**Hand-over after the visit to a film rental house**

They rent gear for commercials and effects shots and want a high-speed camera robot arm on a floor track. Crews film splashes and breaking glass, and lay takes over one another. We expect to build 25 a year.

**What it must do**
- Carry 20 kg at the camera mount, bracket included.
- Reach 2.8 m out from its column, and lift the mount to 3.8 m above the floor.
- Travel 8 m along the track at up to 4 m/s, with a hard stop from full speed every 5 s.
- Turn the arm's large joints at 180°/s. The camera pans at 400°/s, tilts at 430°/s and rolls at 630°/s.
- Show no more than 3 minutes of arc of free play in the camera's roll.

**Where it works**
- Stages with dust, fog fluid and splashes: IP54.
- Some floors may be drilled. On others it stands free, and may then run slower.
- Supply is 415 V three-phase, 32 A.
- They move it with a 1.5 t fork lift. No load may be longer than 4.2 m.

**Safety**
- Crew stand beside it, so an emergency stop must be in reach on every side.
- A control fault must not send it off the track's end.

**What it must fit**
- Their brackets: ISO 9409-1-80-6-M8.
- Cameras with 3/8-16 screws, 24 V supply and 15 mm rods at 60 mm centres.
- Our control cabinet and desk, which stand apart, power the arm's motors and connect by umbilical.

It is a premium product: performance sells it, though price is still compared.

We have a general machine and fabrication shop with coating and assembly. Outside we can call on foundries, forges, moulders, extruders, gear cutters, printing bureaus, composite shops, board houses and the usual component suppliers.

---

## What full stretch asks of the joints

Three axes place the camera and three aim it. My link masses are estimates until parts are weighed: lower arm 115 kg, elbow 100, forearm with wrist housing 42, tilting head 8, payload 20.

- Shoulder, arm level: (115×0.5 + 100×1.3 + 42×2.45 + 8×3.0 + 20×3.2) × 9.81 = 3.7 kN·m.
- Elbow: (100×0.15 + 42×1.3 + 8×1.85 + 20×2.07) × 9.81 = 1.2 kN·m.
- Tilt, with the camera's centre 140 mm beyond the mount: (20×0.24 + 8×0.04) × 9.81 = 50 N·m.

The links are 1,150 and 1,812 mm, with the forearm's axis 250 mm off the elbow. Reach is 145 + 1,150 + 1,829 + 100 = 3,224 mm.

## Choices that set the layout

| Taken | Rejected | Why it loses |
|---|---|---|
| Three track sections of 3,650 mm | Two of 4,200 mm | 8,400 less 1,620 over the buffers leaves 6.8 m of travel |
| Rack and pinion | Toothed belt | 0.1% strain over 5 m is 5 mm, and it must be restrung at each set-up |
| Shoulder drive alone | Counterweight | 378 kg·m at 0.6 m behind the axis is 630 kg, more than the 560 kg arm |
| Aluminium forearm | Carbon tube | Saves perhaps 3 kg, or 60 N·m of 3.7 kN·m, and needs bonded flanges |
| Tilt and roll motors in the wrist | Motors behind the elbow, with shafts | Saves at most 3.4 × 9.81 × 2.65 = 88 N·m, but the 32 mm bore of the pan axis already holds eight cables |

## Staying upright on a floor that can't be drilled

The rig weighs 560 + 378 + 3×330 = 1,928 kg. Its feet stand 474 mm off the centre line, so its weight rights 1,928 × 9.81 × 0.474 = 9 kN·m.

A stretched arm across the track tips with 4.1 kN·m at rest. Turning at 180°/s adds 420 kg·m × 3.14² × 1.285 m = 5.3 kN·m, which already uses up the weight. With other axes accelerating I estimate 14 kN·m, to be tested. So each foot's lug has a hole for an M12 floor anchor. Standing free, the arm is held to half speed: 4.1 + 1.3 = 5.4 kN·m. Full acceleration would add 14 − 9.4 = 4.6 and tip it, so it is halved too: 7.7 kN·m. The cabinet enforces both until a key confirms the anchors.

## What each axis needs and gets

| Axis | Needs | Rated / peak | Motor speed |
|---|---|---|---|
| Track | Arm, carriage and payload, 958 kg, taken as 1,040 for cables and margin; to 4 m/s in 0.6 s: 6.9 kN, and 3.4 kN on average with a stop every 5 s | 3.57 / 7.0 kN | 3,000 rpm |
| Rotate | 840 kg·m² to 180°/s in 0.6 s: 4.4 kN·m | 1.96 / 4.9 kN·m | 4,280 |
| Lift | 3.7 kN·m to hold | 3.7 / 9.3 kN·m | 4,230 |
| Arm | 1.2 kN·m to hold | 1.38 / 3.4 kN·m | 4,230 |
| Pan | 50 N·m | 99 / 280 N·m | 5,000 |
| Tilt | 50 N·m, or 57 with the load 50 mm off the roll axis | 51 / 127 N·m | 4,780 |
| Roll | 20 kg, 50 mm off axis: 10 N·m | 40 / 75 N·m | 4,725 |

The three large joints use cycloidal reducers with their own angular-contact pairs. The camera axes use strain wave reducers behind toothed belts. The forearm's spindle runs in reducer 4's crossed rollers and a 90 mm ball bearing in front.

Lift's peak torque stresses the lower arm's narrowest section, 186 by 107 mm with 12 mm walls, to about 36 MPa. The forearm tube, 120 mm with a 6 mm wall, would see 58 MPa if the elbow's whole peak torque acted on it.

Roll is driven through the tilt axis by bevel gears of 16 and 24 teeth. They are lapped as a pair and shimmed. With each tooth 0.01 mm thin, play is 0.02/36 rad, or 1.9 minutes.

## Stopping a tonne before the track ends

At 4 m/s the carriage holds ½ × 1,040 × 4² = 8.3 kJ. The two buffers at each end take 1.6 kJ. Safety switches therefore meet flags 1,780 mm before the buffers, and speed is held to 1.2 m/s from there: 0.75 kJ. A limit switch 100 mm before the buffers takes the torque off.

One full stop every 5 s puts 1.7 kW into a 2 kW braking resistor. Two fans draw 240 m³/h, part of it past the electrics and part straight up through the deck, along the resistor under a heat shield. With the resistor near its limit, at 1.9 kW, and 0.8 kW of other losses, the air warms by about 34 K.

## Cables through seven moving joints

The umbilical plugs into the carriage. It isn't in the model yet, and how it follows 9.13 m of travel at 4 m/s has to be worked out. Two trunks loop from the hood to the base. The harness rises through a 70 mm guard tube in axis 1, runs inside the lower arm and loops round the elbow. It then passes through the pan axis. A slip ring in the hollow bevel wheel takes the turns of roll.

## Made twenty-five times a year

Sand patterns pay at this volume; dies don't. Castings get 2° of draft on most walls and about 3 mm of stock on milled faces. Welded frames are machined after welding, so that heat can't move a finished seat.

| Pieces | Material | Process |
|---|---|---|
| Track tubes, rail seats, rack beams, fork tubes | S235 | Sawn, welded; seats ground afterwards |
| Deck, bulkheads, walls, top frame, mounting plate | S235 | Laser-cut; seats machined |
| Hoods, boxes, heat shield | DC01 sheet, 2 mm | Laser-cut, folded |
| Base | Cast iron | Sand cast, milled |
| Turret, lower arm | Ductile iron | Sand cast, milled |
| Elbow housing, wrist housing, tilt body | A356, T6 | Sand cast, milled |
| Forearm | 6061-T6 hollow bar | Turned in one piece with its flanges |
| Gears of axes 1 and 6 | 42CrMo4 | Turned, toothed, induction hardened |
| Spindle, tool flange | C45 | Turned |
| Camera bracket, connector panel | 6061 | Milled, anodised |

Iron makes the lower arm about 2.4 times as stiff as aluminium of the same section. Beyond the elbow, aluminium saves weight where the lever is long.

Motors, reducers, rails, rack, buffers, slip ring, amplifier and safety relay are bought.

## Assembly and service

Track sections are dowelled and bolted end to end, and levelled on their feet. The carriage runs on from the open end before the end stops close it. Base with turret, elbow and wrist are each built on the bench. Motor 4 is slackened from outside, and a hatch shows its belt. Each large gear cavity has plugs to fill and vent it.

## Check against the brief

| Target | Verdict |
|---|---|
| 20 kg | Tilt needs 50 of 51 N·m with the load centred on the roll axis, and lift has no continuous reserve at full stretch: to be tested. Unless the weighed links come out lighter, lift needs a larger reducer. **Missed** by tilt with the load 50 mm off that axis: the bevel mesh adds 10 × 16/24 = 7, which makes 57 N·m, so tilt needs a larger reducer |
| Reach 2.8 m, height 3.8 m | Met: 3.22 and 4.36 m |
| Travel 8 m | Met: 9.13 m between the limit switches, the middle 5.77 m of it free of the 1.2 m/s limit. Ramps at both ends leave about 3.6 m at 4 m/s |
| Speeds | Every motor stays within its top speed when its axis moves alone. Lifting a stretched arm at 180°/s takes 3.7 × 3.14 = 11.6 kW from a 5.5 kW motor, so only in short moves: to be tested. **Missed** together: with tilt at full speed in the sense that adds, roll drops to about 510°/s. To ask the rental house: does any shot need both? |
| Stop every 5 s | Resistor met: 1.7 of 2 kW. Motor met: two ramps of 0.6 s at 6.9 kN in 5 s average 6.9 × √(1.2/5) = 3.4 kN. The 35 N·m motor of rotate and lift would give 2.6 kN here, which allows one stop every 9 s, so the track has a longer one of 48 N·m: 2.6 × 48/35 = 3.57 kN. Its peak is held to the 7.0 kN that gearbox and buffers bear. So small a reserve is to be tested |
| Play 3 minutes | Bevel mesh 1.9; reducer and belt to be tested |
| Takes laid over one another | Not shown: how closely the camera repeats its path at speed has to be measured, with the rack's open mesh included |
| Free standing | At half speed and acceleration 7.7 of 9 kN·m by estimate. A full ramp along the track also needs a friction of 6.9/19 = 0.36 under the feet, half a ramp 0.18, but the brake, which no setting halves, 5.6/19 = 0.29. All to be tested. **Missed** if the power fails: lift's brake can then put up to 72 × 141 = 10.2 kN·m on the rig, more than its weight holds. Wider feet or a brake that closes in stages must be worked out |
| Supply 32 A | Track alone would peak at 28 kW at the rack, some 30 kW from the supply, for tenths of a second against 23 kW. The controller caps it at 23 kW, which costs the track alone 0.02 s a ramp: to be tested |
| Loads 4.2 m, 1.5 t | Met: 3.66 m; carriage with arm 1.04 t |
| IP54 | **Missed** on carriage, connector boxes and the cable ways through base and wrist. Splashes can reach 415 V there: the electrics need sealed, cooled housings, the resistor must be IP54 itself, as the fans are, and the boxes need gaskets, the cable ways glands that leave the cables free to twist and swing. How sealed housings shed their heat beside a 2 kW resistor has to be worked out first. Gear cavities, motors and lower arm are sealed: to be tested |
| Emergency stops | Met at the carriage, with one on each hood face. Farther along the track only the desk's and cabinet's would serve, so eight buttons on floor stands, still to be drawn, come with the rig, wired into the cabinet's stop loop: three along each side, 5 m apart and 4 m from the centre line, and one 4 m beyond each end. That is clear of the arm, which with the camera sweeps 145 + 1,150 + 1,829 + 360 = 3,484 mm |
| Runaway at the track's end | Met from 4 m/s: the brake's 5.6 kN leaves about 1.1 m/s at the buffers. A fault could drive it faster, up to the motor's limit of 6 m/s, so the amplifier's safe speed also trips along the whole track, early enough to have the torque off by 4.2 m/s. From there the brake, closing 0.1 s later, leaves √(4.2² − 2 × 5.4 × 1.36) = 1.7 m/s, or 1.5 of the buffers' 1.6 kJ: to be tested |
| Camera and bracket interfaces | Met for screws, pilot, rods and supply. The slip ring's rotor stands 6 mm out of the flange, so the customer's own brackets need a 38 mm bore for it and its grommet. **Missed** for those without: the rotor must sit back behind their spigot, turned by a grommet in the tool flange, its leads leaving sideways. To be worked out is a way for four cables of 4 to 7 mm between the screws of a 14 mm flange. Each 10 mm more of flange would cost tilt 20 × 0.01 × 9.81 = 2 N·m, and it has 1 left at best |
| Price | Not costed |

One more weak spot: tilt turns 150° each way bare, but with the camera on, the bracket meets the wrist at about 108°.

The model that follows doesn't have the missing seals and housings, the set-back rotor, the larger tilt reducer, a guide for the umbilical, the buttons on floor stands or a cure for lift's brake. All hold up its release, and so does the question about roll: if a shot needs both speeds, motor 6 must reach (630 × 1.5 + 430) × 30/6 = 6,875 rpm instead of 6,000, or its gearing must be lower.

design.py (build123d, millimetres) builds the pieces and their assembly, and ends with product, the parts list, where each made piece names the folder of its shop programs. Its other words: bodies: what moves as one, the first standing still; joins: how the copies of a body hold; joints: a tree, each at 0 in the pose drawn; stops: copies that meet at the end of a range; couples: gears, screws, belts and cables; cables: drawn only; order: each copy with the way it comes from, and how far; show: about six seconds of the product at work; yearly: how many are made in a year; spec: the ratings, loads, sizes and flows of such a product; drives: what moves each axis; tools: tool points with their payload; tolerances: datums, sizes and fits that matter, by piece. Part 1 of 6:

FILE: design.py
"""A six-axis cinema camera arm on a rack-driven floor track."""
import math
from contextlib import contextmanager
from functools import cache
from types import SimpleNamespace as Sizes

from build123d import *


# ---- Axes. The arm's links are drawn with x forward, y up and z toward the arm's right side.
BASE_Z = 745  # floor to the arm's base face
SHOULDER = (145, 540)  # axis 2, forward of axis 1 and above the base face
LOWER_ARM, FOREARM_RISE, FOREARM, TOOL_REACH = 1150, 250, 1812, 100
ROTATE, LIFT, ARM, TILT = 8, -34, -62, 62
LIMITS = {"rotate": (-180, 180), "lift": (-90, 135), "arm": (-80, 206), "pan": (-200, 200), "tilt": (-150, 150), "roll": (-455, 455)}
FIT = 0.04  # play of a pilot, taken off the spigot
DRAFT, STOCK = 2, 3  # of the castings
CLEAR = {3: 3.4, 4: 4.5, 5: 5.5, 6: 6.6, 8: 9, 10: 11, 12: 13.5, 16: 17.5, 20: 22}
HEAD = {3: 5.5, 4: 7, 5: 8.5, 6: 10, 8: 13, 10: 16, 12: 18, 16: 24, 20: 30}  # ISO 4762
PITCH = {3: 0.5, 4: 0.7, 5: 0.8, 6: 1, 8: 1.25, 10: 1.5, 12: 1.75, 16: 2, 20: 2.5, 24: 3}
SHEET, BEND_R = 2, 2  # hood, boxes and brackets
CLINCH = {3: Sizes(hole=4.2, d=6.3, high=1.5), 4: Sizes(hole=5.4, d=7.9, high=2)}  # self-clinching nuts
SKIM = 0.5  # taken off seats and mounting faces after welding
SCREW_HOLE = 21  # smaller holes in a plate take screws or pins, and keep their edge
EDGE_BREAK, SHEET_BREAK = 0.5, 0.3  # on cut edges that a hand meets: of plates and flanges, and of sheet, tube and bar that are too long to tumble

# ---- Track
SECTION, SECTIONS, FOOT_PITCH = 3650, 3, 730
GAUGE = 750
TUBE_D, TUBE_WALL, TUBE_Z = 140, 5, 121
SEAT_W, SEAT_H = 34, 21 - SKIM
SEAT_BAR = (40, 25)  # what is left of the bar beside the seat is the shoulder that the rail lies against
RAIL_Z = TUBE_Z + TUBE_D / 2 + SEAT_H
RAIL_H, RAIL_PITCH, BLOCK_H, BLOCK_HOLES = 29, 80, 48, (31, 41)  # size 35 profile rail
RAIL_SIDE = [(16, 0), (17, 1), (17, 7), (12, 12), (12, 17), (17, 22), (17, 27), (15, RAIL_H)]
RAIL_SCREW_X = [RAIL_PITCH * (k - SECTION // RAIL_PITCH / 2) for k in range(SECTION // RAIL_PITCH + 1)]
CLAMP, CLAMP_DROP, CLAMP_X = (68, 24, 6), 10, (-1530, -780, 780, 1530)
CLAMP_RISE, CLAMP_RELIEF = 3, (16, 1.5)  # its middle over its screw; the hollow between its heel on the seat and its lip on the rail
STATIONS = [FOOT_PITCH * k for k in range(-2, 3)]
CROSS_T, CROSS_X, CROSS_TOP = 15, 35, 180
CROSS_HOLES = [(y, 55) for y in (-285, 285)]  # a cross plate is screwed down by these while its edges are broken
FOOT_Y, LUG, LUG_Z = 474, (103, 58, 20), 115
END_T, END_W, END_BOLTS = 12, 200, (68, 55)
END_DOWEL = 86  # outside each tube; its holes are jigged from the rails' shoulders, so that it brings those of two sections into line
STOP_T, STOP_W, STOP_TOP = 20, 170, 420
CASTOR_X, CASTOR_PLATE, CASTOR_PIN, CASTOR_Z, CASTOR_BOLT = 990, (130, 76, 12), (30, 70), 92, 47
RACK_BEAM, RACK_BEAM_Y = (SECTION - 2, 70, 20 - SKIM), -21  # it carries the rack from end to end
RACK_PITCH, RACK_H, RACK_BACK, RACK_Y, RACK_Z, RACK_HOLE = 10, 35, 37, 16, CROSS_TOP + RACK_BEAM[2], 20  # circular pitch 10
RACK_SCREWS, RACK_DOWEL_X = 20, (-1460, 1460)
JOINT_GAP = 0.4  # rails and racks are so much shorter than a section, whose end flanges are milled to length after welding
SPLICE, SPLICE_SCREWS, SPLICE_Y = (290, 36, 20), (25, 125), -38  # it ties the free ends of two rack beams together
PINION_TEETH = 40  # 400 a turn
PINION_Y = RACK_Y + PINION_TEETH * RACK_PITCH / math.tau
FLAG_X, FLAG_H, SWITCH_GAP, HOME_THREAD = CROSS_X + CROSS_T / 2, 20, 4, (18, 1)  # flags on the cross plates pass under four switches
LANE_PITCH, LIMIT_AT = 36, (FLAG_X, -152)
HOME_AT, HOME_FLAG = (FLAG_X, LIMIT_AT[1] + 2 * LANE_PITCH), (70, 20)
ZONE_LANES = {end: LIMIT_AT[1] - end * LANE_PITCH for end in (-1, 1)}  # one for each end of the track, on either side of the limit switch's
ZONE_FLAG, LIMIT_FLAG = (-35, 1865, 20), (220, 40)  # the first's ends from its first screw, and its width; the second is welded to its side and ends with it
ANCHOR_X = -48  # from a foot's stem to the hole in its lug that takes an M12 floor anchor

# ---- Carriage
CAR_X, CAR_Y = 545, 512  # half length, and half width
WALL_T, RIB_T, DECK_T = 5, 10, 20
DECK_Z = RAIL_Z + BLOCK_H - SKIM
DECK_TOP = DECK_Z + DECK_T
BLOCK_X, BLOCK_SEAT = 460, (146, 112, 8)
SEAM_Z, WALL_TOP, SKIRT_Z, SKIRT_X = 322, 526, 126, 412
SKIRT_HOLES = [(x, 220) for x in (-340, 340)]  # they hold a skirt while its edges are broken, and then vent the corner brackets that cover them
FORK, FORK_X, FORK_Z = (150, 60, 4), 315, 450  # pockets for a fork lift
TOWER_X, TOWER_Y = 225, 215
FRAME, FRAME_T, MOUNT_HALF, MOUNT_T = (275, 280), 25 - SKIM, 248, 25 - 2 * SKIM  # the frame is ground flat after welding, the plate on both faces
FRAME_TOP = BASE_Z - MOUNT_T
MOUNT_SCREWS = [(sx * x, sy * y) for x, y in ((190, 95), (190, 190)) for sx in (-1, 1) for sy in (-1, 1)]
MOUNT_DOWELS = [(-190, 0), (190, 20)]  # they pass the torque of axis 1 to the frame
HOOD_Z, HOOD_TOP, HOOD_LIP, HOOD_FLANGE = 530, (280, 285), 20, 30
HOOD_TOP_SCREWS, HOOD_LIP_SCREWS, HOOD_SCREW_IN, HOOD_SCREW_Z = (-190, 190), (-460, 0, 460), 19, 517
NOSE, NOSE_Z = (640, 106, 58), 445
BRACKET = Sizes(outer=400, top=(320, 20, 440), knee=(260, 65, 215), foot=130)  # x, standing out from the wall, z
BUFFER_Z, BUFFER_BOSS, BUFFER_STUD, BUFFER_L = 335, (60, 30), 24, 235
DRIVE_PLATE, DRIVE_SLOTS = (256, 12), 108
GEARBOX = Sizes(flange=230, t=14, nose=140, out=53, motor=110, pcd=206, out_pcd=64, ratio=5)
CORNER_COVER = Sizes(size=(76, 88, 3), at=(506, 388), screws=[(14, z) for z in (-30, 0, 30)])  # on the side walls, beside each buffer
CORNER_WINDOW = (34, 68, (-11, 0))  # behind it, for a grease gun to reach the guide block
BUTTON_UP, DISPLAY_UP, LAMP_UP, KEY_UP = 240, 150, 105, 50  # up the hood's slope from its lower edge
BUTTON_X = 60  # off the middle, on the right hood
HOOD_GLANDS = [(370, 40, 40), (70, 185, 25)]  # across, up the slope, thread
BAY_X = 460  # the electrics stand in the bays at the deck's ends
AMPLIFIER = Sizes(size=(260, 120, 150), at=(-BAY_X, -150))
SUPPLY = Sizes(size=(160, 110, 70), at=(-BAY_X, 170))
BREAKERS = Sizes(size=(100, 90, 80), at=(BAY_X, 250))
CONTACTOR = Sizes(size=(60, 90, 100), at=[(BAY_X, 42), (BAY_X, 136)])
SAFETY = Sizes(size=(100, 110, 100), at=(BAY_X, -252))
AIR_WAY_Y = 442  # air comes in through the deck between girder and wall
RESISTOR = Sizes(size=(440, 100, 115), at=(0, -AIR_WAY_Y))  # along the front wall, over an air way, with the girder between it and the electrics
SHIELD = Sizes(half=220, y=(-500, -365), foot=DECK_TOP + 5, screws=[(x, -GAUGE / 2) for x in (-180, 0, 180)])  # it leads the resistor's hot air along the front bay
FAN = Sizes(side=92, t=38, bore=88, hub=42, holes=(41.25, 41.25), z=445)  # one at each end of that bay blows it out through the end wall
GRILLE_W, GRILLE_PITCH, GRILLE_SLOTS = 6, 11, 8
STOP_BOARD, STOP_BOARD_AT, STOP_BOARD_PROP = (152, 64), (447, -106), (15, 12)
STOP_TERMINALS = {"fans": -58, "safety relay": -46, "stop loop": -29, "hood loop": -7, "outside loop": 15, "supply": 32, "amplifier": 44, "displays": 56}  # along the board's edge
EARTH_AT, BOND_AT, HOOD_EARTH = (BAY_X, -18), (525, -18), (-150, 110)  # the mains earth, and the hoods' wires on deck and hood
UMBILICAL_X, UMBILICAL_Z = {"mains": 136, "signals": 0, "arm motors": -136}, 392  # on the far wall
INLET = Sizes(flange=75, holes=(30, 30), cut=58)  # IEC 60309 inlet, 32 A, five poles
CODING = {"signals": 30, "arm motors": -14}  # where each heavy plug has its coding rib
VENT_X, VENT_Z, VENT_W = range(-200, 201, 25), (455, 495), 8  # the fans draw air in here too, across the electrics

# ---- Servomotors: flange, its thickness, bolt circle, bolt, pilot, shaft, shaft length, key, lengths of stator, brake and encoder, rotor
MOTOR_180 = Sizes(flange=180, t=20, pcd=200, bolt=12, pilot=114.3, shaft=35, reach=55, key=(10, 3), stator=165, brake=45, encoder=35, rotor=110, plug=44, tap=12)
MOTOR_180_LONG = Sizes(flange=180, t=20, pcd=200, bolt=12, pilot=114.3, shaft=35, reach=55, key=(10, 3), stator=205, brake=45, encoder=35, rotor=110, plug=44, tap=12)  # the track's, for a stop every 5 s
MOTOR_130 = Sizes(flange=130, t=14, pcd=145, bolt=8, pilot=110, shaft=24, reach=45, key=(8, 3), stator=125, brake=42, encoder=30, rotor=74, plug=34, tap=8)
MOTOR_80 = Sizes(flange=80, t=8, pcd=90, bolt=6, pilot=70, shaft=19, reach=40, key=(6, 2.5), stator=100, brake=42, encoder=26, rotor=46, plug=22, tap=6)
MOTOR_60 = Sizes(flange=60, t=6, pcd=70, bolt=5, pilot=50, shaft=14, reach=24, key=(5, 2), stator=80, brake=34, encoder=21, rotor=33, plug=9, tap=5)
COLLAR, PILOT_H = 6, 3  # the shaft's shoulder and the pilot stand so far out of the flange

# ---- Reducers: flange, its thickness, body, pilot length, height of the output face, output, (count, circle, thread) of case and output
REDUCER_1 = Sizes(flange=330, t=30, body=280, pilot=27, h=80, out=250, case=(16, 306, 12), drive=(12, 200, 16), bore=122, ratio=34.86)
REDUCER_2 = Sizes(flange=295, t=25, body=250, pilot=27, h=80, out=220, case=(16, 272, 12), drive=(12, 170, 16), bore=56, ratio=141)
REDUCER_3 = Sizes(flange=238, t=20, body=202, pilot=27, h=80, out=170, case=(12, 220, 10), drive=(12, 130, 12), bore=41, ratio=141)
WAVE_4 = Sizes(flange=142, t=15, body=122, h=50, out=100, case=(8, 132, 5), drive=(8, 64, 6), ratio=50)
WAVE_5 = Sizes(flange=110, t=10, body=86, h=18, out=70, case=(8, 98, 5), drive=(8, 42, 6), ratio=50)
WAVE_6 = Sizes(flange=110, t=10, body=86, h=18, out=70, case=(8, 98, 5), drive=(6, 21, 5), ratio=30)
MODULE = 2  # of the spur stage
TEETH_1 = (22, 90)
BELT_PITCH, BELT_4, BELT_5, BELT_6 = 5, Sizes(length=450, teeth=(32, 48)), Sizes(length=710, teeth=(24, 32)), Sizes(length=900, teeth=(24, 24))  # HTD 5M
BEVEL_TEETH, BEVEL_MODULE, BEVEL_PLAY = (16, 24), 3, 0.01  # straight bevel gears, lapped as a pair; each tooth is thinned so much, which is 1.9 minutes of arc at the camera

# ---- Base
BASE_FOOT, BASE_H, BASE_R, BASE_WALL, BASE_DECK = (470, 430, 28), 190, (174, 164), 20, 160
BASE_BOLTS = [(sx * x, sy * y) for x, y in ((205, 142), (142, 185)) for sx in (-1, 1) for sy in (-1, 1)]
BASE_DOWELS = [(212, -60), (-60, 200)]  # unevenly set, so that the base goes on one way
BASE_JACKS = [(sx * 205, sy * 185) for sx in (-1, 1) for sy in (-1, 1)]  # M10, to lift it off its dowels
BASE_RIBS = (-140, -40, 0, 40, 140)
BASE_SPOT, BASE_REGISTER, RECESS = 25, (322, 20), 5
DUCT_X, DUCT_W, DUCT_H, DUCT_HOLE, DUCT_HOLE_Z = 240, 224, 183, 80, 98
BASE_BOX, BASE_BOX_Z = (208, 236, 131), 126  # inside: high, wide, deep
BASE_BOX_SCREWS = [(y, z) for y in (-78, 78) for z in (52, 132)]
BASE_EARTH, LID_EARTH = (82, 92), (-75, 0)
CAMERA_SOCKET_Y, CAMERA_SOCKET_HOLES = -85, [(-51, 0), (51, 0)]
PLUG_Y, PLUG_BODY, SOCKET_HOLES, SOCKET_CUT = 45, (93.5, 42, 5), (51.5, 16), (86, 35)  # Han 16B bulkhead housing
BATTERY_BOARD, BATTERY_BOARD_AT, CELL_AT = (110, 64), (62, 0), (4, -8)
GUARD_1 = Sizes(d=80, bore=70, flange=120, t=6, pcd=104, top=358, o_ring=205)
O_GROOVE = (4.2, 2.3)  # for a 3 mm O-ring: wide, and deep from the bore

# ---- Turret
FOOT_SEAT = BASE_H - RECESS + REDUCER_1.h
TURRET_R, TURRET_TOP, TURRET_ROOM = 165, 345, 326
MOTOR_1_X, MOTOR_1_Y = -MODULE * sum(TEETH_1) / 2, 460
TURRET_WALL = [(*SHOULDER, 185), (20, 625, 35), (20, 455, 35), (18, 378, -32), (70, 335, 20), (140, 335, 20)]
TURRET_POCKET = [(*SHOULDER, 138), (132, 392, 22)]
NEAR_FACE, SEAT_Z, MOTOR_Z, WEB_Z = -55, 65, -5, 30  # across turret and elbow housing
GREASE_BOSS, GREASE_TAP, GREASE_WAY = (205, 44, 762), 20, (8, 641)  # axis 2 is filled here
VENT_BOSS = Sizes(at=(MOTOR_1_X, 412), d=32, face=-85)  # air leaves here while axis 1 is filled
RIM_POCKET, RIM_HOLES = Sizes(r=161, angles=(-38, 8), widths=((0, 20), (24, 16))), (165, (40, 61, 119))  # in the shoulder's rim
TURRET_PAD = [(95, 341, 6), (-105, 341, 6), (-105, 302, 6), (47, 302, 6), (47, 274, 6), (95, 274, 6)]  # for the rating plate
TURRET_LUG, LUG_HALF, TURRET_EYE = [(-150, 334), (-272, 298, 8), (-272, 272, 8), (-150, 272)], 10, (14, (-252, 288))  # a rib on the ring, with an eye for a transport strap
PLUG_SPOT, PLUGS_1, DRAIN_2 = 24, [(-50, -110), (-50, 110)], (100, 438)  # grease goes in at one plug and out at the other
REAR_STOP, REAR_STOP_Y, FRONT_STOP = (-95, -116), (343, 532), (233, 319)
GEAR_1_Y, GEAR_1_W, GEAR_1_BORE, GEAR_1_PCD = 298, 22, 92, 108

# ---- Lower arm: rows of x, half width
HUB_Z, ARM_NEAR, ARM_PARTING, ARM_WALL, ARM_CORNER = 140, 150, 205, 12, 24
ARM_ROWS = [(0, 120, 270), (115, 112, 270), (230, 103, 269), (345, 99, 267), (460, 97, 265), (575, 96, 263), (690, 95, 261), (805, 94, 259), (920, 93, 257), (1035, 94, 255), (1150, 98, 254)]
HUB_2 = Sizes(x=0, r=152, top=280, mouth=118, reducer=REDUCER_2)
HUB_3 = Sizes(x=LOWER_ARM, r=126, top=264, mouth=94, reducer=REDUCER_3)
HUB_FLOOR, HUB_COVER_T = 170, 3
CORE_PLUG = Sizes(x=575, d=70, top=268, relief=(92, 76), under=256)  # its boss is cored out from inside, so that it freezes with the wall
DOG, DOG_AT = (47, 40), (235, -37)
ARM_STOPS = [(LOWER_ARM - 152, y) for y in (-63, 63)]
HARNESS_X, HARNESS_HOLE, HARNESS_CLAMP, HARNESS_SCREW, HARNESS_BUSH = 925, 40, (50, 140, 12), 55, 32  # the harness has 85 to turn aside before the elbow box

# ---- Elbow housing and axis 4
ELBOW_R, NECK_HALF = 130, 45
NECK = [(0, 0, 120), (88, -22, 70), (400, -148, -222), (420, 160, 55), (440, 230, 30), (372, 230, 22), (330, 170, -20), (262, 253, -120), (40, 103, 30)]
NECK_WALL = 16
HUB_NOSE = (196, 80, 14)  # the hub runs out into the neck as a wedge
MOTOR_3_TURN, PLUGS_3_R = 30, 78  # the grease plugs lie beside the motor
BARREL_X, BARREL_R, BARREL_CORE = (343, 505), (79, 74), 116
ELBOW_DOG = (147, 75)
BOX_PAD, BOX_SCREWS = (70, 255, 138), [(x, z) for x in (95, 235) for z in (-26, 26)]
ELBOW_BOX, ELBOW_BOX_AT = (208, 234, 188), (166, -79)  # inside: long, wide, high
POWER_BOARD, POWER_BOARD_AT = (110, 64), (0, 39)
POWER_TERMINALS = {"supply": 29, "camera": -38, "lens motors": -20, "sockets": 4}
JUNCTION = Sizes(size=(100, 64, 54), at=(165, 0))  # 11 two-deck terminals of 5.2 and 10 three-deck ones of 3.5
ELBOW_EARTH_AT, ELBOW_LID_EARTH, ELBOW_WAY = (81, 0), (-20, -35), 40
CLIP = Sizes(angle=195, screw=107, r=160, lift=15)  # it keeps the harness's loop behind the elbow
GEAR_CASE = Sizes(x=(283, 342), floor=320, r=(89, 66), room=(77, 55), cover=6)
MOTOR_4_DROP, MOTOR_4_SLIDE = 7, 2  # degrees below the level of axis 4; the motor slides so far each way to tension its belt
NUT_BAR = (14, 6)  # two of them hold the motor's screws inside the case, so that it is slackened and tightened from outside
BELT_WINDOW, BELT_HATCH, HATCH_SCREW = (56, 22, 7), (92, 34, 3), 38  # over the belt's free span, to see it and to feel its tension
GEAR_4_X, GEAR_4_W, GEAR_4_BORE, GEAR_4_PCD = 293, 18, 50, 61  # the pulley on reducer 4
GUARD_4 = Sizes(d=38, bore=32, end=410)
SPINDLE = Sizes(flange=152, x=(507, 523), bore=76, foot=88, pilot=128, bolts=(12, 138, 6))
PAN_BEARING, PAN_SHOULDER, PAN_FLOAT = (90, 125, 18), 494, 1  # 61918-2RS; its outer ring floats, for reducer 4 locates the spindle
WAVE_4_SEAL = (45, 55, 6)

# ---- Forearm and wrist; x from the wrist's centre where it is negative
FORE_TUBE, FORE_WALL = 120, 6
FORE_NECK = Sizes(d=126, t=12, length=(40, 48), root=1)  # behind the tube, where the bending is greatest: flange, the ends of its taper, and the radius at the flange
SLEEVE = Sizes(d=133, length=(250, 290), end=125, flange=158, t=12, bolts=(8, 146, 6))  # the tube's thicker front end
FORE_SCREWS, FORE_SCREW_ANGLE = {FORE_TUBE: (635, 705, 775), SLEEVE.d: (1025, 1095)}, 225  # they take clips for a camera's own leads
COLLAR_X, FORK_ROOT, CHEEK = -545, -125, (60, 84)
COVER = [(0, 0, 68), (-235, 72, 60), (-440, 92, 40), (-490, 0, 18), (-260, -413, -400)]
COVER_H, COVER_WALL, COVER_FLOOR, COVER_EDGE, COVER_SCREW_IN = 35, 6, 4, 10, 7
COVER_SEAT = 22  # of its screws' heads
GASKET_T, GASKET_GAP = 1, 0.8  # free and squeezed
BELLY = [(-535, 70, -70, 70, 2), (-480, 70, -70, 72, 2.1), (-425, 75, -79, 78, 2.4), (-370, 78, -85, 80, 2.6), (-315, 77, -77, 75, 2.6), (-260, 74, -60, 66, 2.6), (-205, 68, -47, 56, 2.6), (-150, 62, -41, 48, 2.6), (-95, 52, -36, 42, 2.6)]
WRIST_WALL, WRIST_MOTOR_Y, WAVE_SEAT = 9, 66, 72
MOTOR_PLATE, MOTOR_PLATE_SLOTS, MOTOR_WINDOW = (120, 76, 6), (51, 26), (84, 66)
PANEL = Sizes(x=(-452, -230), step=-338, half=70, box=56, y=134, t=6, high=(54, 28), wall=4, window=(-432, -256, 46))
PANEL_SCREWS = [(x, v) for x in (-432, -341, -250) for v in (-63, 63)]
PANEL_SOCKETS = [(x, 36) for x in (-432, -407, -382, -357)] + [(x, 15) for x in (-318, -290, -268)]
TILT_R, TILT_HALF, NOSE_R, NOSE_X = 54, 57, 57, 74
ROLL_BEARING, TILT_BEARING, ROLL_SEAL = (70, 86, 8), (50, 65, 7), (75, 90, 6)  # RA 7008 and 61810
GEAR_ROOM, PINION_PILOT = (80, 15), (12, 3)  # diameter and floor round the bevel wheel; the pinion's spigot in reducer 6
GUIDE = Sizes(seat=9, web=8, half=22, cheek=5, r=52, fixings=(44, 5))  # it parts the cables' slot from the gears
GUARD_6, GUARD_6_SEAL = Sizes(d=35, bore=28, end=72), (35, 47, 7)
SLIP_RING = Sizes(length=40, rotor=20, end=106)
RETAINER_T, RETAINER_BOLTS = 11, (6, 101, 4)
NIP = 0.2  # the roll bearing's rings stand proud so that they are clamped
SHIM = 0.5  # picked from 0.2 to 0.8 at assembly: each 0.02 more moves the bevel pinion in and takes 0.8 minutes of play out of the mesh
TOOL = Sizes(d=100, t=14, pilot=50, bore=46, holes=(6, 80, 8), dowel=8, bolts=(6, 61, 4))  # ISO 9409-1-80-6-M8

# ---- Camera mount: x forward, z down from the tool flange
MOUNT_W, TOP_PLATE, SIDE_PLATE, FLOOR_T = 110, (-185, 60, 15), (-100, -85, 205), 12
TOP_BORE = 38  # the slip ring's rotor stands in it
MOUNT_ROW, STRUT = (-38, 0, 38), [(-100, 15), (-168, 15), (-100, 122)]
STRUT_T, STRUT_SCREWS, STRUT_SIDE_SCREW = 15, (-110, -140), 84
LENS_Z, ROD_GAP, ROD_RISE, CAMERA_SCREWS = 138, 60, 85, (-20, 30)  # 15 mm lightweight rods, 3/8-16 screws


# ================================================================ Features that many pieces share
CUT = Mode.SUBTRACT
LOW = (Align.CENTER, Align.CENTER, Align.MIN)
UPRIGHT = Plane((0, 0, 0), (1, 0, 0), (0, 1, 0))  # square to a link's y
AXIAL = Plane.YZ  # square to a link's x
AXIS_4 = Plane((0, FOREARM_RISE, 0), (0, 1, 0), (1, 0, 0))  # in the elbow housing


def polar(r, angle, centre=(0, 0)):
    return centre[0] + r * math.cos(math.radians(angle)), centre[1] + r * math.sin(math.radians(angle))


def ring(pattern, centre=(0, 0), start=None):
    """The points of a bolt circle (count, diameter, ...); the first lies half a step from x."""
    count, pcd = pattern[:2]
    return [polar(pcd / 2, (180 / count if start is None else start) + 360 / count * k, centre) for k in range(count)]


def corners(x, y, centre=(0, 0)):
    return [(centre[0] + sx * x, centre[1] + sy * y) for sx, sy in ((1, 1), (-1, 1), (-1, -1), (1, -1))]


def outline(points):
    """A face through corners (x, y) or (x, y, radius)."""
    runs = []
    for before, p, after in zip([points[-1], *points], points, [*points[1:], points[0]]):
        at, r = Vector(p[:2]), p[2] if len(p) > 2 else 0
        a, b = (Vector(before[:2]) - at).normalized(), (Vector(after[:2]) - at).normalized()
        half = math.radians(a.get_angle(b)) / 2
        runs.append((at + a * r / math.tan(half), at + (a + b).normalized() * (r / math.sin(half) - r), at + b * r / math.tan(half)) if r else (at,))
    return chain(runs)


def hull(circles, grow=0):
    """A face round circles (x, y, radius), anticlockwise, joined by tangents; a negative radius is a hollow."""
    circles, normals, runs = [(x, y, r + grow) for x, y, r in circles], [], []
    for (x0, y0, r0), (x1, y1, r1) in zip(circles, [*circles[1:], circles[0]]):
        normals.append(math.degrees(math.atan2(y1 - y0, x1 - x0) - math.acos((r0 - r1) / math.hypot(x1 - x0, y1 - y0))))
    for (x, y, r), a, b in zip(circles, [normals[-1], *normals], normals):
        sweep = (b - a) % 360 if r > 0 else -((a - b) % 360)
        runs.append([Vector(polar(r, a + sweep * f, (x, y))) for f in (0, 0.5, 1)])
    return chain(runs)


def chain(runs):
    """A face from corners and three-point arcs, with straight lines between them."""
    edges = []
    for run, after in zip(runs, [*runs[1:], runs[0]]):
        edges += [Edge.make_three_point_arc(*run)] if len(run) == 3 else []
        edges += [Edge.make_line(run[-1], after[0])] if (after[0] - run[-1]).length > 1e-6 else []
    face = Face(Wire(edges))
    return face if face.normal_at().Z > 0 else -face


def rounded(w, h, r, centre=(0, 0), turn=0):
    return Pos(*centre) * Rot(0, 0, turn) * outline([(*p, r) for p in corners(w / 2, h / 2)])


def disc(d, centre=(0, 0)):
    return Pos(*centre) * Face(Wire.make_circle(d / 2))


def slot(a, b, width):
    return hull([(*a, width / 2), (*b, width / 2)])


def arc_slot(centre, r, angles, width):
    (a, b), half = angles, width / 2
    rim = lambda radius, turns: [Vector(polar(radius, t, centre)) for t in turns]
    end = lambda at, start: [Vector(polar(half, at + start + t, polar(r, at, centre))) for t in (0, 90, 180)]
    return chain([rim(r + half, (a, (a + b) / 2, b)), end(b, 0), rim(r - half, (b, (a + b) / 2, a)), end(a, 180)])


def block(x, y, z, mode=Mode.ADD):
    with Locations((sum(x) / 2, sum(y) / 2, sum(z) / 2)):
        Box(abs(x[1] - x[0]), abs(y[1] - y[0]), abs(z[1] - z[0]), mode=mode)


def rod(d, z0, z1, at=((0, 0),), plane=Plane.XY, mode=Mode.ADD):
    with Locations(*[plane.location * Pos(*p, min(z0, z1)) for p in at]):
        Cylinder(d / 2, abs(z1 - z0), align=LOW, mode=mode)


def bore(d, z0, z1, at=((0, 0),), plane=Plane.XY):
    rod(d, z0, z1, at, plane, CUT)


def prism(face, z0, z1, plane=Plane.XY, mode=Mode.ADD, taper=0):
    """Extrudes a face from the height z0 to z1; with a taper it narrows on its way."""
    extrude(plane.location * Pos(0, 0, z0) * (face if z1 > z0 else -face), amount=abs(z1 - z0), taper=taper, mode=mode)


def turned(profile, plane=Plane.XY, at=(0, 0), mode=Mode.ADD):
    """Revolves a profile of (radius, height) about the plane's normal."""
    place = plane.location * Pos(*at)
    revolve(place * Plane.XZ.location * outline(profile), Axis(place), mode=mode)


def chamfered(hole, d, length, top):
    """The profile of a round with both ends chamfered."""
    return [(hole / 2, 0), (d / 2 - 1, 0), (d / 2, 1), (d / 2, length - top), (d / 2 - top, length), (hole / 2, length)]


def flange_rim(d, z0, z1):
    """The profile of a turned flange's rim, with both edges broken."""
    return [(d / 2 - EDGE_BREAK, z0), (d / 2, z0 + EDGE_BREAK), (d / 2, z1 - EDGE_BREAK), (d / 2 - EDGE_BREAK, z1)]


def lead_in(d, z, way, at=(0, 0), plane=Plane.XY, size=0.5):
    """The chamfer at the mouth of a bore; way is 1 if the mouth looks along the plane's normal."""
    turned([(0, z), (d / 2 + size, z), (d / 2, z - way * size), (0, z - way * size)], plane, at, CUT)


def break_edges(builder):
    """Chamfers a plate's outline and windows on both faces; its screw holes are left."""
    faces = builder.faces().filter_by(Plane.XY).sort_by(Axis.Z)
    chamfer([e for face in (faces[0], faces[-1]) for wire in face.wires() if wire.length > math.pi * SCREW_HOLE for e in wire.edges()], EDGE_BREAK)


def blend(builder, radius):
    """Rounds the seam where the last body ran into the casting."""
    fillet(sorted(builder.edges(Select.NEW), key=lambda e: [round(v) for v in e @ 0.5][::-1]), radius)


def drafted(face, z0, z1, edge=0, plane=Plane.XY, parting=0, draft=DRAFT):
    """A cast body: the face at the parting, drafted to both sides, its edges rounded."""
    with BuildPart(mode=Mode.PRIVATE) as body:
        for z in (z0, z1):
            if z != parting:
                prism(face, parting, z, taper=draft)
        if edge:
            fillet([e for e in body.edges() if abs(e.center().Z - parting) > 1 and e.bounding_box().size.Z < 0.01], edge)
    return plane.location * body.part


def ridged(profile, plane, pull):
    """A cast round whose axis lies in the parting: its ends are drafted from there. pull is 0 or 1, the plane's x or y."""
    r, low, high = max(p[0] for p in profile) + 1, min(p[1] for p in profile), max(p[1] for p in profile)
    fall = r * math.tan(math.radians(1.2))
    with BuildPart(mode=Mode.PRIVATE) as body:
        turned(profile)
        prism(outline([(-r, low + fall), (0, low + 0.01), (r, low + fall), (r, high - fall), (0, high - 0.01), (-r, high - fall)]), -r, r, (Plane.XZ, Plane.YZ)[pull], Mode.INTERSECT)
    return plane.location * body.part


def teeth(count, module, backlash=0.1):
    """A 20 degree involute wheel with a tooth on x."""
    pitch = module * count / 2
    base, tip, root = pitch * math.cos(math.radians(20)), pitch + module, pitch - 1.25 * module
    involute = lambda r: math.sqrt((r / base) ** 2 - 1) - math.acos(base / r)
    half = lambda r: math.degrees((math.pi * module / 2 - backlash) / (2 * pitch) + involute(pitch) - involute(max(r, base)))
    start, runs = max(root, base), []
    for k in range(count):
        for side in (-1, 1):
            flank = [[Vector(polar(r, 360 / count * k + side * half(r))) for r in (start, (start + tip) / 2, tip)[::-side]]]
            foot = [[Vector(polar(root, 360 / count * k + side * half(root)))]] if root < base else []
            runs += (foot + flank)[::-side]
    return chain(runs)


def keyed_bore(motor, z0, z1):
    """The bore for a motor's shaft, with its DIN 6885 keyway on x."""
    bore(motor.shaft, z0, z1)
    block((0, motor.shaft / 2 + motor.key[1] + 0.3), (-motor.key[0] / 2, motor.key[0] / 2), (z0, z1), CUT)


def keyed_shaft(motor, z0, z1):
    rod(motor.shaft - 0.02, z0, z1)
    block((0, motor.shaft / 2 + motor.key[1]), (0.01 - motor.key[0] / 2, motor.key[0] / 2 - 0.01), (min(z0, z1) + 1, max(z0, z1) - 1))


# ---------------------------------------------------------------- Sheet metal
def panel(points, parent=None, holes=(), windows=()):
    """One flat of a folded piece: its inner face, anticlockwise from outside. Its first edge lies on its parent.
    holes are (point, diameter); windows are (point, along the first edge, across it)."""
    points = [Vector(p) for p in points]
    normal = (points[1] - points[0]).cross(points[-1] - points[0]).normalized()
    return Sizes(points=points, plane=Plane(points[0], points[1] - points[0], normal), parent=parent, holes=holes, windows=windows)


def trim(points, origin, way):
    """What is left of a polygon on the side that way points to."""
    kept = []
    for a, b in zip(points, [*points[1:], points[0]]):
        da, db = (a - origin).dot(way), (b - origin).dot(way)
        kept += [a] * (da >= -1e-9) + ([a + (b - a) * (da / (da - db))] if min(da, db) < -1e-9 and max(da, db) > 1e-9 else [])
    return kept


def set_back(panels):
    """Trims each flat to where its bends begin, and gives the bends."""
    flats, bends = [p.points for p in panels], []
    for k, child in enumerate(panels[1:], 1):
        own, other = child.plane, panels[child.parent].plane
        angle = own.z_dir.get_angle(other.z_dir)
        back, outward = BEND_R * math.tan(math.radians(angle / 2)), other.z_dir.cross(own.x_dir)
        for a, b in ((child.points[1], child.points[2]), (child.points[-1], child.points[0])):
            inward = own.z_dir.cross(b - a).normalized()
            flats[k] = trim(flats[k], a + inward * 0.25, inward)  # the gap at a corner
        flats[k] = trim(flats[k], own.origin + own.y_dir * back, own.y_dir)
        flats[child.parent] = trim(flats[child.parent], own.origin - outward * back, -outward)
        bends.append(Sizes(child=k, parent=child.parent, angle=angle, back=back, outward=outward, plane=own))
    for bend in bends:
        own = bend.plane
        spans = [[(p - own.origin).dot(own.x_dir) for p in flats[k] if abs((p - own.origin).dot(way) - bend.back) < 1e-6] for k, way in ((bend.child, own.y_dir), (bend.parent, -bend.outward))]
        bend.span = max(map(min, spans)) + 1, min(map(max, spans)) - 1  # a relief at each end
    return flats, bends


def fold(panels):
    flats, bends = set_back(panels)
    for bend in bends:
        own, (x0, x1) = bend.plane, bend.span
        edge = own.location * Plane.XZ.offset(-bend.back).location * outline([(x0, 0), (x1, 0), (x1, SHEET), (x0, SHEET)])
        revolve(edge, Axis(own.from_local_coords((0, bend.back, -BEND_R)), own.x_dir), bend.angle)
    for p, flat in zip(panels, flats):
        local = lambda point: tuple(p.plane.to_local_coords(Vector(point)))[:2]
        prism(outline([local(point) for point in flat]), 0, SHEET, p.plane)
        for point, d in p.holes:
            bore(d, 0, SHEET, [local(point)], p.plane)
        for point, w, h in p.windows:
            prism(rounded(w, h, 2, local(point)), 0, SHEET, p.plane, CUT)


def break_sheet_edges(builder):
    """Breaks the cut edges of a folded piece on both sides. They are brushed off the blank by hand, before it is folded."""
    rims = [face for face in builder.faces().filter_by(GeomType.PLANE) if face.area < SHEET * face.outer_wire().length / 2]
    chamfer([e for face in rims for e in face.edges() if e.length > 5 * SHEET], SHEET_BREAK)


def tray_panels(size, lid=True, floor=(), walls=None):
    """A box that is open toward z, its floor's inner face at z = 0. Walls 0 to 3 look along y, -x, -y and x; floor and walls list holes."""
    length, width, depth = size
    rim = corners(length / 2, width / 2)
    panels = [panel([(*p, 0) for p in rim[::-1]], None, floor)]
    for k, (a, b) in enumerate(zip(rim, [*rim[1:], rim[0]])):
        lidded = lid and k % 2 == 0
        top = depth - BEND_R * lidded
        nuts = [(p, CLINCH[4].hole) for p in lid_screws(size, 0) if lidded and p[1] * a[1] > 0]
        panels.append(panel([(*a, 0), (*b, 0), (*b, top), (*a, top)], 0, nuts + (walls or {}).get(k, [])))
    return panels


def lid_screws(size, out):
    return [(x, y, size[2] - 13) for x, y in corners(size[0] / 2 - 30, size[1] / 2 + out)]


def lid_panels(size, **top):
    length, width, depth = size
    rim = corners(length / 2 + 2 * SHEET, width / 2 + SHEET)
    skirts = [panel([(*b, depth), (*a, depth), (*a, depth - 22), (*b, depth - 22)], 0, holes=[(p, CLEAR[4]) for p in lid_screws(size, SHEET) if p[1] * a[1] > 0]) for a, b in (rim[:2], rim[2:])]
    return [panel([(*p, depth) for p in rim], **top), *skirts]


def board_holes(size, centre=(0, 0), turn=False):
    holes = corners(size[0] / 2 - 5, size[1] / 2 - 5) + [STOP_BOARD_PROP] * (size == STOP_BOARD)
    return [(centre[0] - y, centre[1] + x) if turn else (centre[0] + x, centre[1] + y) for x, y in holes]


# ================================================================ Track
def make_track_tube():
    with BuildPart() as p:
        rod(TUBE_D, END_T - SECTION / 2, SECTION / 2 - END_T, plane=AXIAL)
        bore(TUBE_D - 2 * TUBE_WALL, -SECTION, SECTION, plane=AXIAL)
    return p.part


def rail_seat(hand):
    """Half a rail's seat. Seat and shoulder are milled on the welded section, half by half, and then both rails' are ground in one setting, parallel within 0.03."""
    block((hand, hand * (SECTION / 2 - 1)), (-SEAT_W / 2, SEAT_BAR[0] - SEAT_W / 2), (0, SEAT_BAR[1]))
    block((0, hand * SECTION / 2), (-SEAT_W, SEAT_W / 2), (SEAT_H, SEAT_BAR[1]), CUT)
    bore(8, SEAT_H, 3, [(x, 0) for x in RAIL_SCREW_X if hand * x > 0])
    bore(6, SEAT_W / 2, 0, [(x, SEAT_H - CLAMP_DROP) for x in CLAMP_X if hand * x > 0], Plane.XZ)


def make_left_rail_seat():  # a seat is in two lengths, each of which the router's table takes
    with BuildPart() as p:
        rail_seat(-1)
    return p.part


def make_right_rail_seat():
    with BuildPart() as p:
        rail_seat(1)
    return p.part


def make_cross_plate():
    half = [(440, 30, 20), (FOOT_Y + LUG[1] / 2, 70, 10), (FOOT_Y + LUG[1] / 2, 145, 10), (470, CROSS_TOP, 10)]
    with BuildPart() as p:
        prism(outline(half + [(-y, z, r) for y, z, r in half[::-1]]), 0, CROSS_T)
        for y in (-GAUGE / 2, GAUGE / 2):  # a saddle for each tube
            prism(slot((y, TUBE_Z), (y, 2 * CROSS_TOP), TUBE_D + 0.4), 0, CROSS_T, mode=CUT)
        for side in (-1, 1):  # cable ways
            prism(slot((side * 70, 105), (side * 220, 105), 80), 0, CROSS_T, mode=CUT)
        break_edges(p)
        bore(CLEAR[8], 0, CROSS_T, CROSS_HOLES)
        bore(6, CROSS_TOP, CROSS_TOP - 18, [(y, -CROSS_T / 2) for y in ZONE_LANES.values()], UPRIGHT)  # any section can take a zone flag
    return p.part


def make_foot_lug():  # it is welded to a cross plate and to the tube; an anchor's 3 kN stress it to 65 MPa
    with BuildPart() as p:
        block((CROSS_X - LUG[0], CROSS_X), (-LUG[1] / 2, LUG[1] / 2), (0, LUG[2]))
        bore(20, 0, LUG[2])
        bore(CLEAR[12], 0, LUG[2], [(ANCHOR_X, 0)])
    return p.part


def make_end_flange():
    with BuildPart() as p:
        prism(rounded(END_W, TUBE_D, 8), 0, END_T)
        bore(100, 0, END_T)
        bore(12, 0, END_T, [(END_DOWEL, 0)])
        bore(CLEAR[12], 0, END_T, corners(*END_BOLTS))
    return p.part


def make_end_stop():
    half = [(STOP_W / 2, -TUBE_D / 2, 10), (STOP_W / 2, TUBE_D / 2 + 20, 40), (50, STOP_TOP - TUBE_Z, 15)]
    with BuildPart() as p:
        prism(outline(half + [(-y, z, r) for y, z, r in half[::-1]]), 0, STOP_T)
        bore(22, 0, STOP_T, [(y, STOP_TOP - TUBE_Z - 32) for y in (-22, 22)])  # to lift it by
        break_edges(p)
        bore(CLEAR[12], 0, STOP_T, corners(*END_BOLTS))
    return p.part


def make_castor_plate():
    """The transport castors bolt on here."""
    with BuildPart() as p:
        prism(rounded(*CASTOR_PLATE[:2], 10), 0, CASTOR_PLATE[2])
        bore(12, 0, CASTOR_PLATE[2], [(x, -20) for x in (-CASTOR_BOLT, CASTOR_BOLT)])
    return p.part


def castor_pin_profile():
    return chamfered(0, *CASTOR_PIN, 3)


def make_castor_pin():
    with BuildPart() as p:
        turned(castor_pin_profile())
    return p.part


RACK_SCREW_X = [SECTION / RACK_SCREWS * (k + 0.5) - SECTION / 2 for k in range(RACK_SCREWS)]
SPLICE_HOLES = [(side * x, 0) for x in SPLICE_SCREWS for side in (-1, 1)]
ZONE_SCREWS = [(k * FOOT_PITCH, 0) for k in range(3)]


def make_rack_beam():  # its top is ground with the rail seats; the rack is set to the rails with a dial gauge, and then dowelled
    with BuildPart() as p:
        Box(*RACK_BEAM, align=LOW)
        chamfer(p.edges(), SHEET_BREAK)  # filed by hand after sawing and grinding
        bore(10, 0, RACK_BEAM[2], [(x, RACK_Y - RACK_HOLE - RACK_BEAM_Y) for x in RACK_SCREW_X])
        bore(8, 0, RACK_BEAM[2], [(x, RACK_Y - RACK_HOLE - RACK_BEAM_Y) for x in RACK_DOWEL_X])
        bore(CLEAR[10], 0, RACK_BEAM[2], [(math.copysign(SECTION / 2, x) - x, SPLICE_Y - RACK_BEAM_Y) for x, _ in SPLICE_HOLES])
        chamfer(p.edges().filter_by(GeomType.CIRCLE).group_by(Axis.Z)[0], SHEET_BREAK)  # the drills' burrs are taken off by hand
    return p.part


def make_home_flag():
    with BuildPart() as p:
        Box(*HOME_FLAG, FLAG_H, align=LOW)
    return p.part


def make_zone_flag():  # it marks the last 1780 of the travel
    x0, x1, width = ZONE_FLAG
    with BuildPart() as p:
        block((x0, x1), (-width / 2, width / 2), (0, FLAG_H))
        chamfer([e for end in p.faces().filter_by(Plane.YZ) for e in end.edges()], SHEET_BREAK)  # filed by hand after sawing
        bore(CLEAR[6], 0, FLAG_H, ZONE_SCREWS)
        bore(11, FLAG_H - 7, FLAG_H, ZONE_SCREWS)
    return p.part


def make_limit_flag():  # it begins 100 before the buffers meet
    length, width = LIMIT_FLAG
    _, end, beside = ZONE_FLAG
    with BuildPart() as p:
        block((end - length, end), (beside / 2, beside / 2 + width), (0, FLAG_H))
    return p.part


def make_rack_splice():
    with BuildPart() as p:
        Box(*SPLICE, align=LOW)
        bore(10, 0, SPLICE[2], SPLICE_HOLES)
    return p.part


def make_rail_clamp():  # it presses the rail against the shoulder; between the clamps a hand vice does so while each of the rail's screws is tightened
    length, width, t = CLAMP
    with BuildPart() as p:
        prism(rounded(length, width, 2, (0, CLAMP_RISE)), 0, t)
        prism(rounded(length, CLAMP_RELIEF[0], 0, (0, CLAMP_RISE)), 0, CLAMP_RELIEF[1], mode=CUT)
        bore(CLEAR[6], 0, CLAMP[2])
    return p.part


def make_levelling_foot():  # its stem turns in its pad; they are drawn as one
    with BuildPart() as p:
        turned([(0, 0), (35, 0), (35, 6), (16, 18), (16, 26), (10, 30), (10, 162), (0, 162)])
        prism(outline(ring((6, 15))), 162, 176)
    return p.part


def rail_section(play=0):
    side = [(y + play, z + play * (z == RAIL_H)) for y, z in RAIL_SIDE]
    return outline(side + [(-y, z) for y, z in side[::-1]])


def make_guide_rail():
    with BuildPart() as p:
        prism(rail_section(), (JOINT_GAP - SECTION) / 2, (SECTION - JOINT_GAP) / 2, AXIAL)
        bore(CLEAR[8], 0, RAIL_H, [(x, 0) for x in RAIL_SCREW_X])
        bore(14, RAIL_H - 12, RAIL_H, [(x, 0) for x in RAIL_SCREW_X])
    return p.part


def make_guide_block():
    with BuildPart() as p:
        block((-53, 53), (-50, 50), (BLOCK_H - 18, BLOCK_H))
        block((-69, 69), (-34, 34), (7.5, BLOCK_H - 1))
        prism(rail_section(0.05), -70, 70, AXIAL, CUT)
        bore(10, BLOCK_H - 18, BLOCK_H, corners(*BLOCK_HOLES))
    return p.part


def make_rack():
    module, slope = RACK_PITCH / math.pi, math.tan(math.radians(20))
    tooth = [(side * (RACK_PITCH / 4 - 0.05 - y * slope), y) for side, y in ((-1, -1.25 * module), (-1, module), (1, module), (1, -1.25 * module))]
    row = [(x + dx, y) for x in range((RACK_PITCH - SECTION) // 2, SECTION // 2, RACK_PITCH) for dx, y in tooth]
    holes, end = [(x, -RACK_HOLE) for x in RACK_SCREW_X], (SECTION - JOINT_GAP) / 2
    with BuildPart() as p:
        prism(outline([(-end, -RACK_BACK), (-end, row[0][1]), *row, (end, row[0][1]), (end, -RACK_BACK)]), 0, RACK_H)
        bore(8, 0, RACK_H, [(x, -RACK_HOLE) for x in RACK_DOWEL_X])
        bore(CLEAR[10], 0, RACK_H, holes)
        bore(18, RACK_H - 11, RACK_H, holes)
    return p.part


def make_track_pinion():
    with BuildPart() as p:
        prism(teeth(PINION_TEETH, RACK_PITCH / math.pi), 0, 36)
        bore(40, 0, 36)
        bore(CLEAR[10], 0, 36, ring((6, GEARBOX.out_pcd)))
        bore(18, 24, 36, ring((6, GEARBOX.out_pcd)))
    return p.part


# ================================================================ Carriage
BLOCKS = corners(BLOCK_X, GAUGE / 2)
BLOCK_SCREWS = [p for at in BLOCKS for p in corners(*BLOCK_HOLES, at)]


def ears(module, at):
    """Where an electrical unit is screwed to the deck."""
    return [(at[0], at[1] + side * (module.size[0] / 2 + 8)) for side in (-1, 1)]


UNIT_SCREWS = [p for unit in (AMPLIFIER, SUPPLY, BREAKERS, SAFETY) for p in ears(unit, unit.at)] + [p for at in CONTACTOR.at for p in ears(CONTACTOR, at)] + [(y, RESISTOR.at[1]) for _, y in ears(RESISTOR, (0, 0))]
ZONE_SWITCHES = [(FLAG_X, y) for y in ZONE_LANES.values()]


def make_deck():
    with BuildPart() as p:
        prism(rounded(2 * CAR_X, 2 * (CAR_Y - WALL_T), 3), 0, DECK_T)
        for side in (-1, 1):
            for w, h, at in ((120, 640, (side * 320, 0)), (400, 110, (0, side * 298)), (760 if side > 0 else RESISTOR.size[0] - 30, 80, (0, side * AIR_WAY_Y))):
                prism(rounded(w, h, 30, at), 0, DECK_T, mode=CUT)
        bore(GEARBOX.nose + 20, 0, DECK_T, [(0, PINION_Y)])
        break_edges(p)
        for at in BLOCKS:
            prism(rounded(*BLOCK_SEAT, at), 0, SKIM, mode=CUT)
        bore(CLEAR[10], 0, DECK_T, BLOCK_SCREWS)
        bore(12, 0, DECK_T, corners(DRIVE_SLOTS, DRIVE_SLOTS, (0, PINION_Y)))
        bore(HOME_THREAD[0], 0, DECK_T, [HOME_AT, LIMIT_AT, *ZONE_SWITCHES])
        bore(6, DECK_T, 4, UNIT_SCREWS + [EARTH_AT, *corners(*BOND_AT)[::2]])
        bore(3, DECK_T, 11, board_holes(STOP_BOARD, STOP_BOARD_AT, turn=True))
    return p.part


def make_girder():
    high = FORK_Z - DECK_TOP
    with BuildPart() as p:
        block((WALL_T - CAR_X, CAR_X - WALL_T), (0, high), (0, RIB_T))
        for x0, x1 in ((-140, 140), (310, 440), (-440, -310)):
            prism(slot((x0, high / 2 + 10), (x1, high / 2 + 10), 80), 0, RIB_T, mode=CUT)
        bore(5, high, high - 14, [(x, -RIB_T / 2) for x, _ in SHIELD.screws], UPRIGHT)
    return p.part


TOWER_H = FRAME_TOP - FRAME_T - DECK_TOP


def make_bulkhead():
    half = [(GAUGE / 2 - RIB_T / 2, 0), (GAUGE / 2 - RIB_T / 2, 300), (FRAME[1] - 10, TOWER_H)]
    with BuildPart() as p:
        prism(outline(half + [(-y, z) for y, z in half[::-1]]), 0, RIB_T)
        prism(rounded(280, 260, 60, (0, 200)), 0, RIB_T, mode=CUT)
        bore(80, 0, RIB_T, [(-295, 110), (295, 110)])
    return p.part


def make_tower_side():
    with BuildPart() as p:
        block((-TOWER_X, TOWER_X), (0, TOWER_H), (0, RIB_T))
        prism(rounded(280, 260, 60, (0, 200)), 0, RIB_T, mode=CUT)
    return p.part


HOOD_FRAME_SCREWS = [(x, s * (HOOD_TOP[1] - HOOD_SCREW_IN)) for x in HOOD_TOP_SCREWS for s in (-1, 1)] + [(s * (HOOD_TOP[0] - HOOD_SCREW_IN), y) for y in HOOD_TOP_SCREWS for s in (-1, 1)]

def make_top_frame():
    with BuildPart() as p:
        prism(rounded(2 * FRAME[0], 2 * FRAME[1], 10), 0, FRAME_T)
        prism(rounded(DRIVE_PLATE[0] + 10, DRIVE_PLATE[0] + 10, 20, (0, PINION_Y)), 0, FRAME_T, mode=CUT)  # the drive goes in here
        bore(12, 0, FRAME_T, MOUNT_SCREWS + MOUNT_DOWELS)
        bore(5, FRAME_T, 6, HOOD_FRAME_SCREWS)
    return p.part


def make_mounting_plate():
    with BuildPart() as p:
        prism(rounded(2 * MOUNT_HALF, 2 * MOUNT_HALF, 20), 0, MOUNT_T)
        bore(260, 0, MOUNT_T)
        break_edges(p)
        bore(20, 0, MOUNT_T, BASE_BOLTS)
        bore(12, 0, MOUNT_T, BASE_DOWELS + MOUNT_DOWELS)
        bore(CLEAR[12], 0, MOUNT_T, MOUNT_SCREWS)
        bore(20, MOUNT_T - 13, MOUNT_T, MOUNT_SCREWS)
    return p.part


def make_fork_tube():
    w, h, wall = FORK
    with BuildPart() as p:
        prism(rounded(w, h, 2 * wall), WALL_T - CAR_Y, CAR_Y - WALL_T)
        prism(rounded(w - 2 * wall, h - 2 * wall, wall), -CAR_Y, CAR_Y, mode=CUT)
        mouths = p.faces().filter_by(Plane.XY)
        chamfer([e for face in mouths for e in face.inner_wires()[0].edges()], SHEET_BREAK)  # filed by hand after sawing
    return p.part


def corner_cover_places():
    """On a side wall; the one at -x is turned half round, so that its screws too lie toward the end."""
    x, z = CORNER_COVER.at
    return [Pos(end * x, z) * Rot(0, 0, 90 - 90 * end) for end in (-1, 1)]


def make_corner_cover():
    width, high, t = CORNER_COVER.size
    with BuildPart() as p:
        prism(rounded(width, high, 3), 0, t)
        bore(CLEAR[5], 0, t, CORNER_COVER.screws)
    return p.part


WALL_SCREWS = [tuple((place * Pos(*at)).position)[:2] for place in corner_cover_places() for at in CORNER_COVER.screws]


def side_wall():
    w, h, wall = FORK
    block((-CAR_X, CAR_X), (SEAM_Z + 1.5, WALL_TOP), (0, WALL_T))
    for x in (-FORK_X, FORK_X):
        prism(rounded(w - 2 * wall, h - 2 * wall, wall, (x, FORK_Z + h / 2)), 0, WALL_T, mode=CUT)
    bore(5, 0, WALL_T, [(x, HOOD_SCREW_Z) for x in HOOD_LIP_SCREWS])
    for place in corner_cover_places():
        prism(rounded(*CORNER_WINDOW[:2], 8, CORNER_WINDOW[2]), 0, WALL_T, Plane(place), CUT)
    bore(5, 0, WALL_T, WALL_SCREWS)


def make_front_wall():
    with BuildPart() as p:
        side_wall()
        break_edges(p)
    return p.part


def make_rear_wall():
    with BuildPart() as p:
        side_wall()
        bore(INLET.cut, 0, WALL_T, [(-UMBILICAL_X["mains"], UMBILICAL_Z)])
        bore(4, 0, WALL_T, corners(*INLET.holes, (-UMBILICAL_X["mains"], UMBILICAL_Z)))
        for x in (-UMBILICAL_X[name] for name in CODING):
            prism(rounded(*SOCKET_CUT, 2, (x, UMBILICAL_Z)), 0, WALL_T, mode=CUT)
            bore(4, 0, WALL_T, corners(*SOCKET_HOLES, (x, UMBILICAL_Z)))
        for x in VENT_X:
            prism(slot(*[(x, z) for z in VENT_Z], VENT_W), 0, WALL_T, mode=CUT)
        break_edges(p)
    return p.part


def make_skirt():
    half = [(SKIRT_X, SKIRT_Z, 10), (CAR_X, DECK_Z), (CAR_X, SEAM_Z - 1.5)]
    with BuildPart() as p:
        prism(outline(half + [(-x, *rest) for x, *rest in half[::-1]]), 0, WALL_T)
        break_edges(p)
        bore(CLEAR[8], 0, WALL_T, SKIRT_HOLES)
    return p.part


def make_end_wall():  # the two lie the same way round, each with its grille toward the front
    y, z = -AIR_WAY_Y, FAN.z
    with BuildPart() as p:
        block((WALL_T - CAR_Y, CAR_Y - WALL_T), (DECK_TOP, WALL_TOP), (0, WALL_T))
        prism(rounded(NOSE[0] - 60, NOSE[1] - 30, 20, (0, NOSE_Z)), 0, WALL_T, mode=CUT)  # room for the cable loops
        bore(5, 0, WALL_T, [(v, HOOD_SCREW_Z) for v in HOOD_LIP_SCREWS])
        for k in range(GRILLE_SLOTS):
            up = GRILLE_PITCH * (k - (GRILLE_SLOTS - 1) / 2)
            half = round(math.sqrt((FAN.bore / 2) ** 2 - up**2) - GRILLE_W / 2)
            prism(slot((y - half, z + up), (y + half, z + up), GRILLE_W), 0, WALL_T, mode=CUT)
        break_edges(p)
        bore(CLEAR[4], 0, WALL_T, corners(*FAN.holes, (y, z)))
    return p.part


def shield_panels():
    """A roof from the front girder's top edge, and a leg between the resistor and the front wall."""
    x, (front, back), top = SHIELD.half, SHIELD.y, FORK_Z
    roof = panel([(-x, front, top), (x, front, top), (x, back, top), (-x, back, top)], None, [((*at, top), CLEAR[5]) for at in SHIELD.screws])
    return [roof, panel([(x, front, top), (-x, front, top), (-x, front, SHIELD.foot), (x, front, SHIELD.foot)], 0)]


def make_heat_shield():
    with BuildPart() as p:
        fold(shield_panels())
    return p.part


def buffer_boss_profile():
    return chamfered(BUFFER_STUD, *BUFFER_BOSS, 2)


def make_buffer_boss():
    with BuildPart() as p:
        turned(buffer_boss_profile())
    return p.part


def make_buffer():
    """A hydraulic shock absorber with its return spring and cap."""
    coils = [q for z in range(70, 170, 20) for q in ((11, z), (17, z + 3), (17, z + 9), (11, z + 12))]
    with BuildPart() as p:
        turned([(0, -26), (12, -26), (12, 0), (20, 0), (20, 60), (11, 60), *coils, (11, 178), (20, 180), (20, BUFFER_L - 4), (16, BUFFER_L), (0, BUFFER_L)])
        prism(outline(ring((6, 58))), 0, 16)
    return p.part


def nose_panels():
    return tray_panels(NOSE, lid=False)


def make_nose_box():
    with BuildPart() as p:
        fold(nose_panels())
        break_sheet_edges(p)
    return p.part


def bracket_panels(hand):
    """A corner bracket on the wall y = 0; hand is 1 for the one at +x."""
    (x0, y0, z0), (x1, y1, z1), outer, z2 = BRACKET.top, BRACKET.knee, BRACKET.outer, BRACKET.foot
    x2 = x1 + (x1 - x0) * (z2 - z1) / (z1 - z0)
    a, b, c, d = (x1, -y1, z1), (outer, -y1, z1), (outer, -y0, z0), (x0, -y0, z0)
    faces = [[a, b, c, d], [b, a, (x2, 0, z2), (outer, 0, z2)], [c, b, (outer, 0, z2), (outer, 0, z0)], [d, c, (outer, 0, z0), (x0, 0, z0)], [a, d, (x0, 0, z0), (x2, 0, z2)]]
    faces = [[(hand * x, y, z) for x, y, z in (f if hand > 0 else [f[1], f[0], f[3], f[2]])] for f in faces]
    return [panel(f, 0 if k else None) for k, f in enumerate(faces)]


def make_right_corner_bracket():
    with BuildPart() as p:
        fold(bracket_panels(1))
        break_sheet_edges(p)
    return p.part


def make_left_corner_bracket():
    with BuildPart() as p:
        fold(bracket_panels(-1))
        break_sheet_edges(p)
    return p.part


HOOD_SIDE, HOOD_END = (CAR_X, CAR_Y, *HOOD_TOP), (CAR_Y, CAR_X, *HOOD_TOP[::-1])


def hood_slope(sizes):
    """The inner face of a hood panel that looks along -y, from the middle of its lower edge."""
    _, out, _, top_out = sizes
    return Plane((0, -out, HOOD_Z), (1, 0, 0), (0, HOOD_Z - FRAME_TOP, out - top_out))
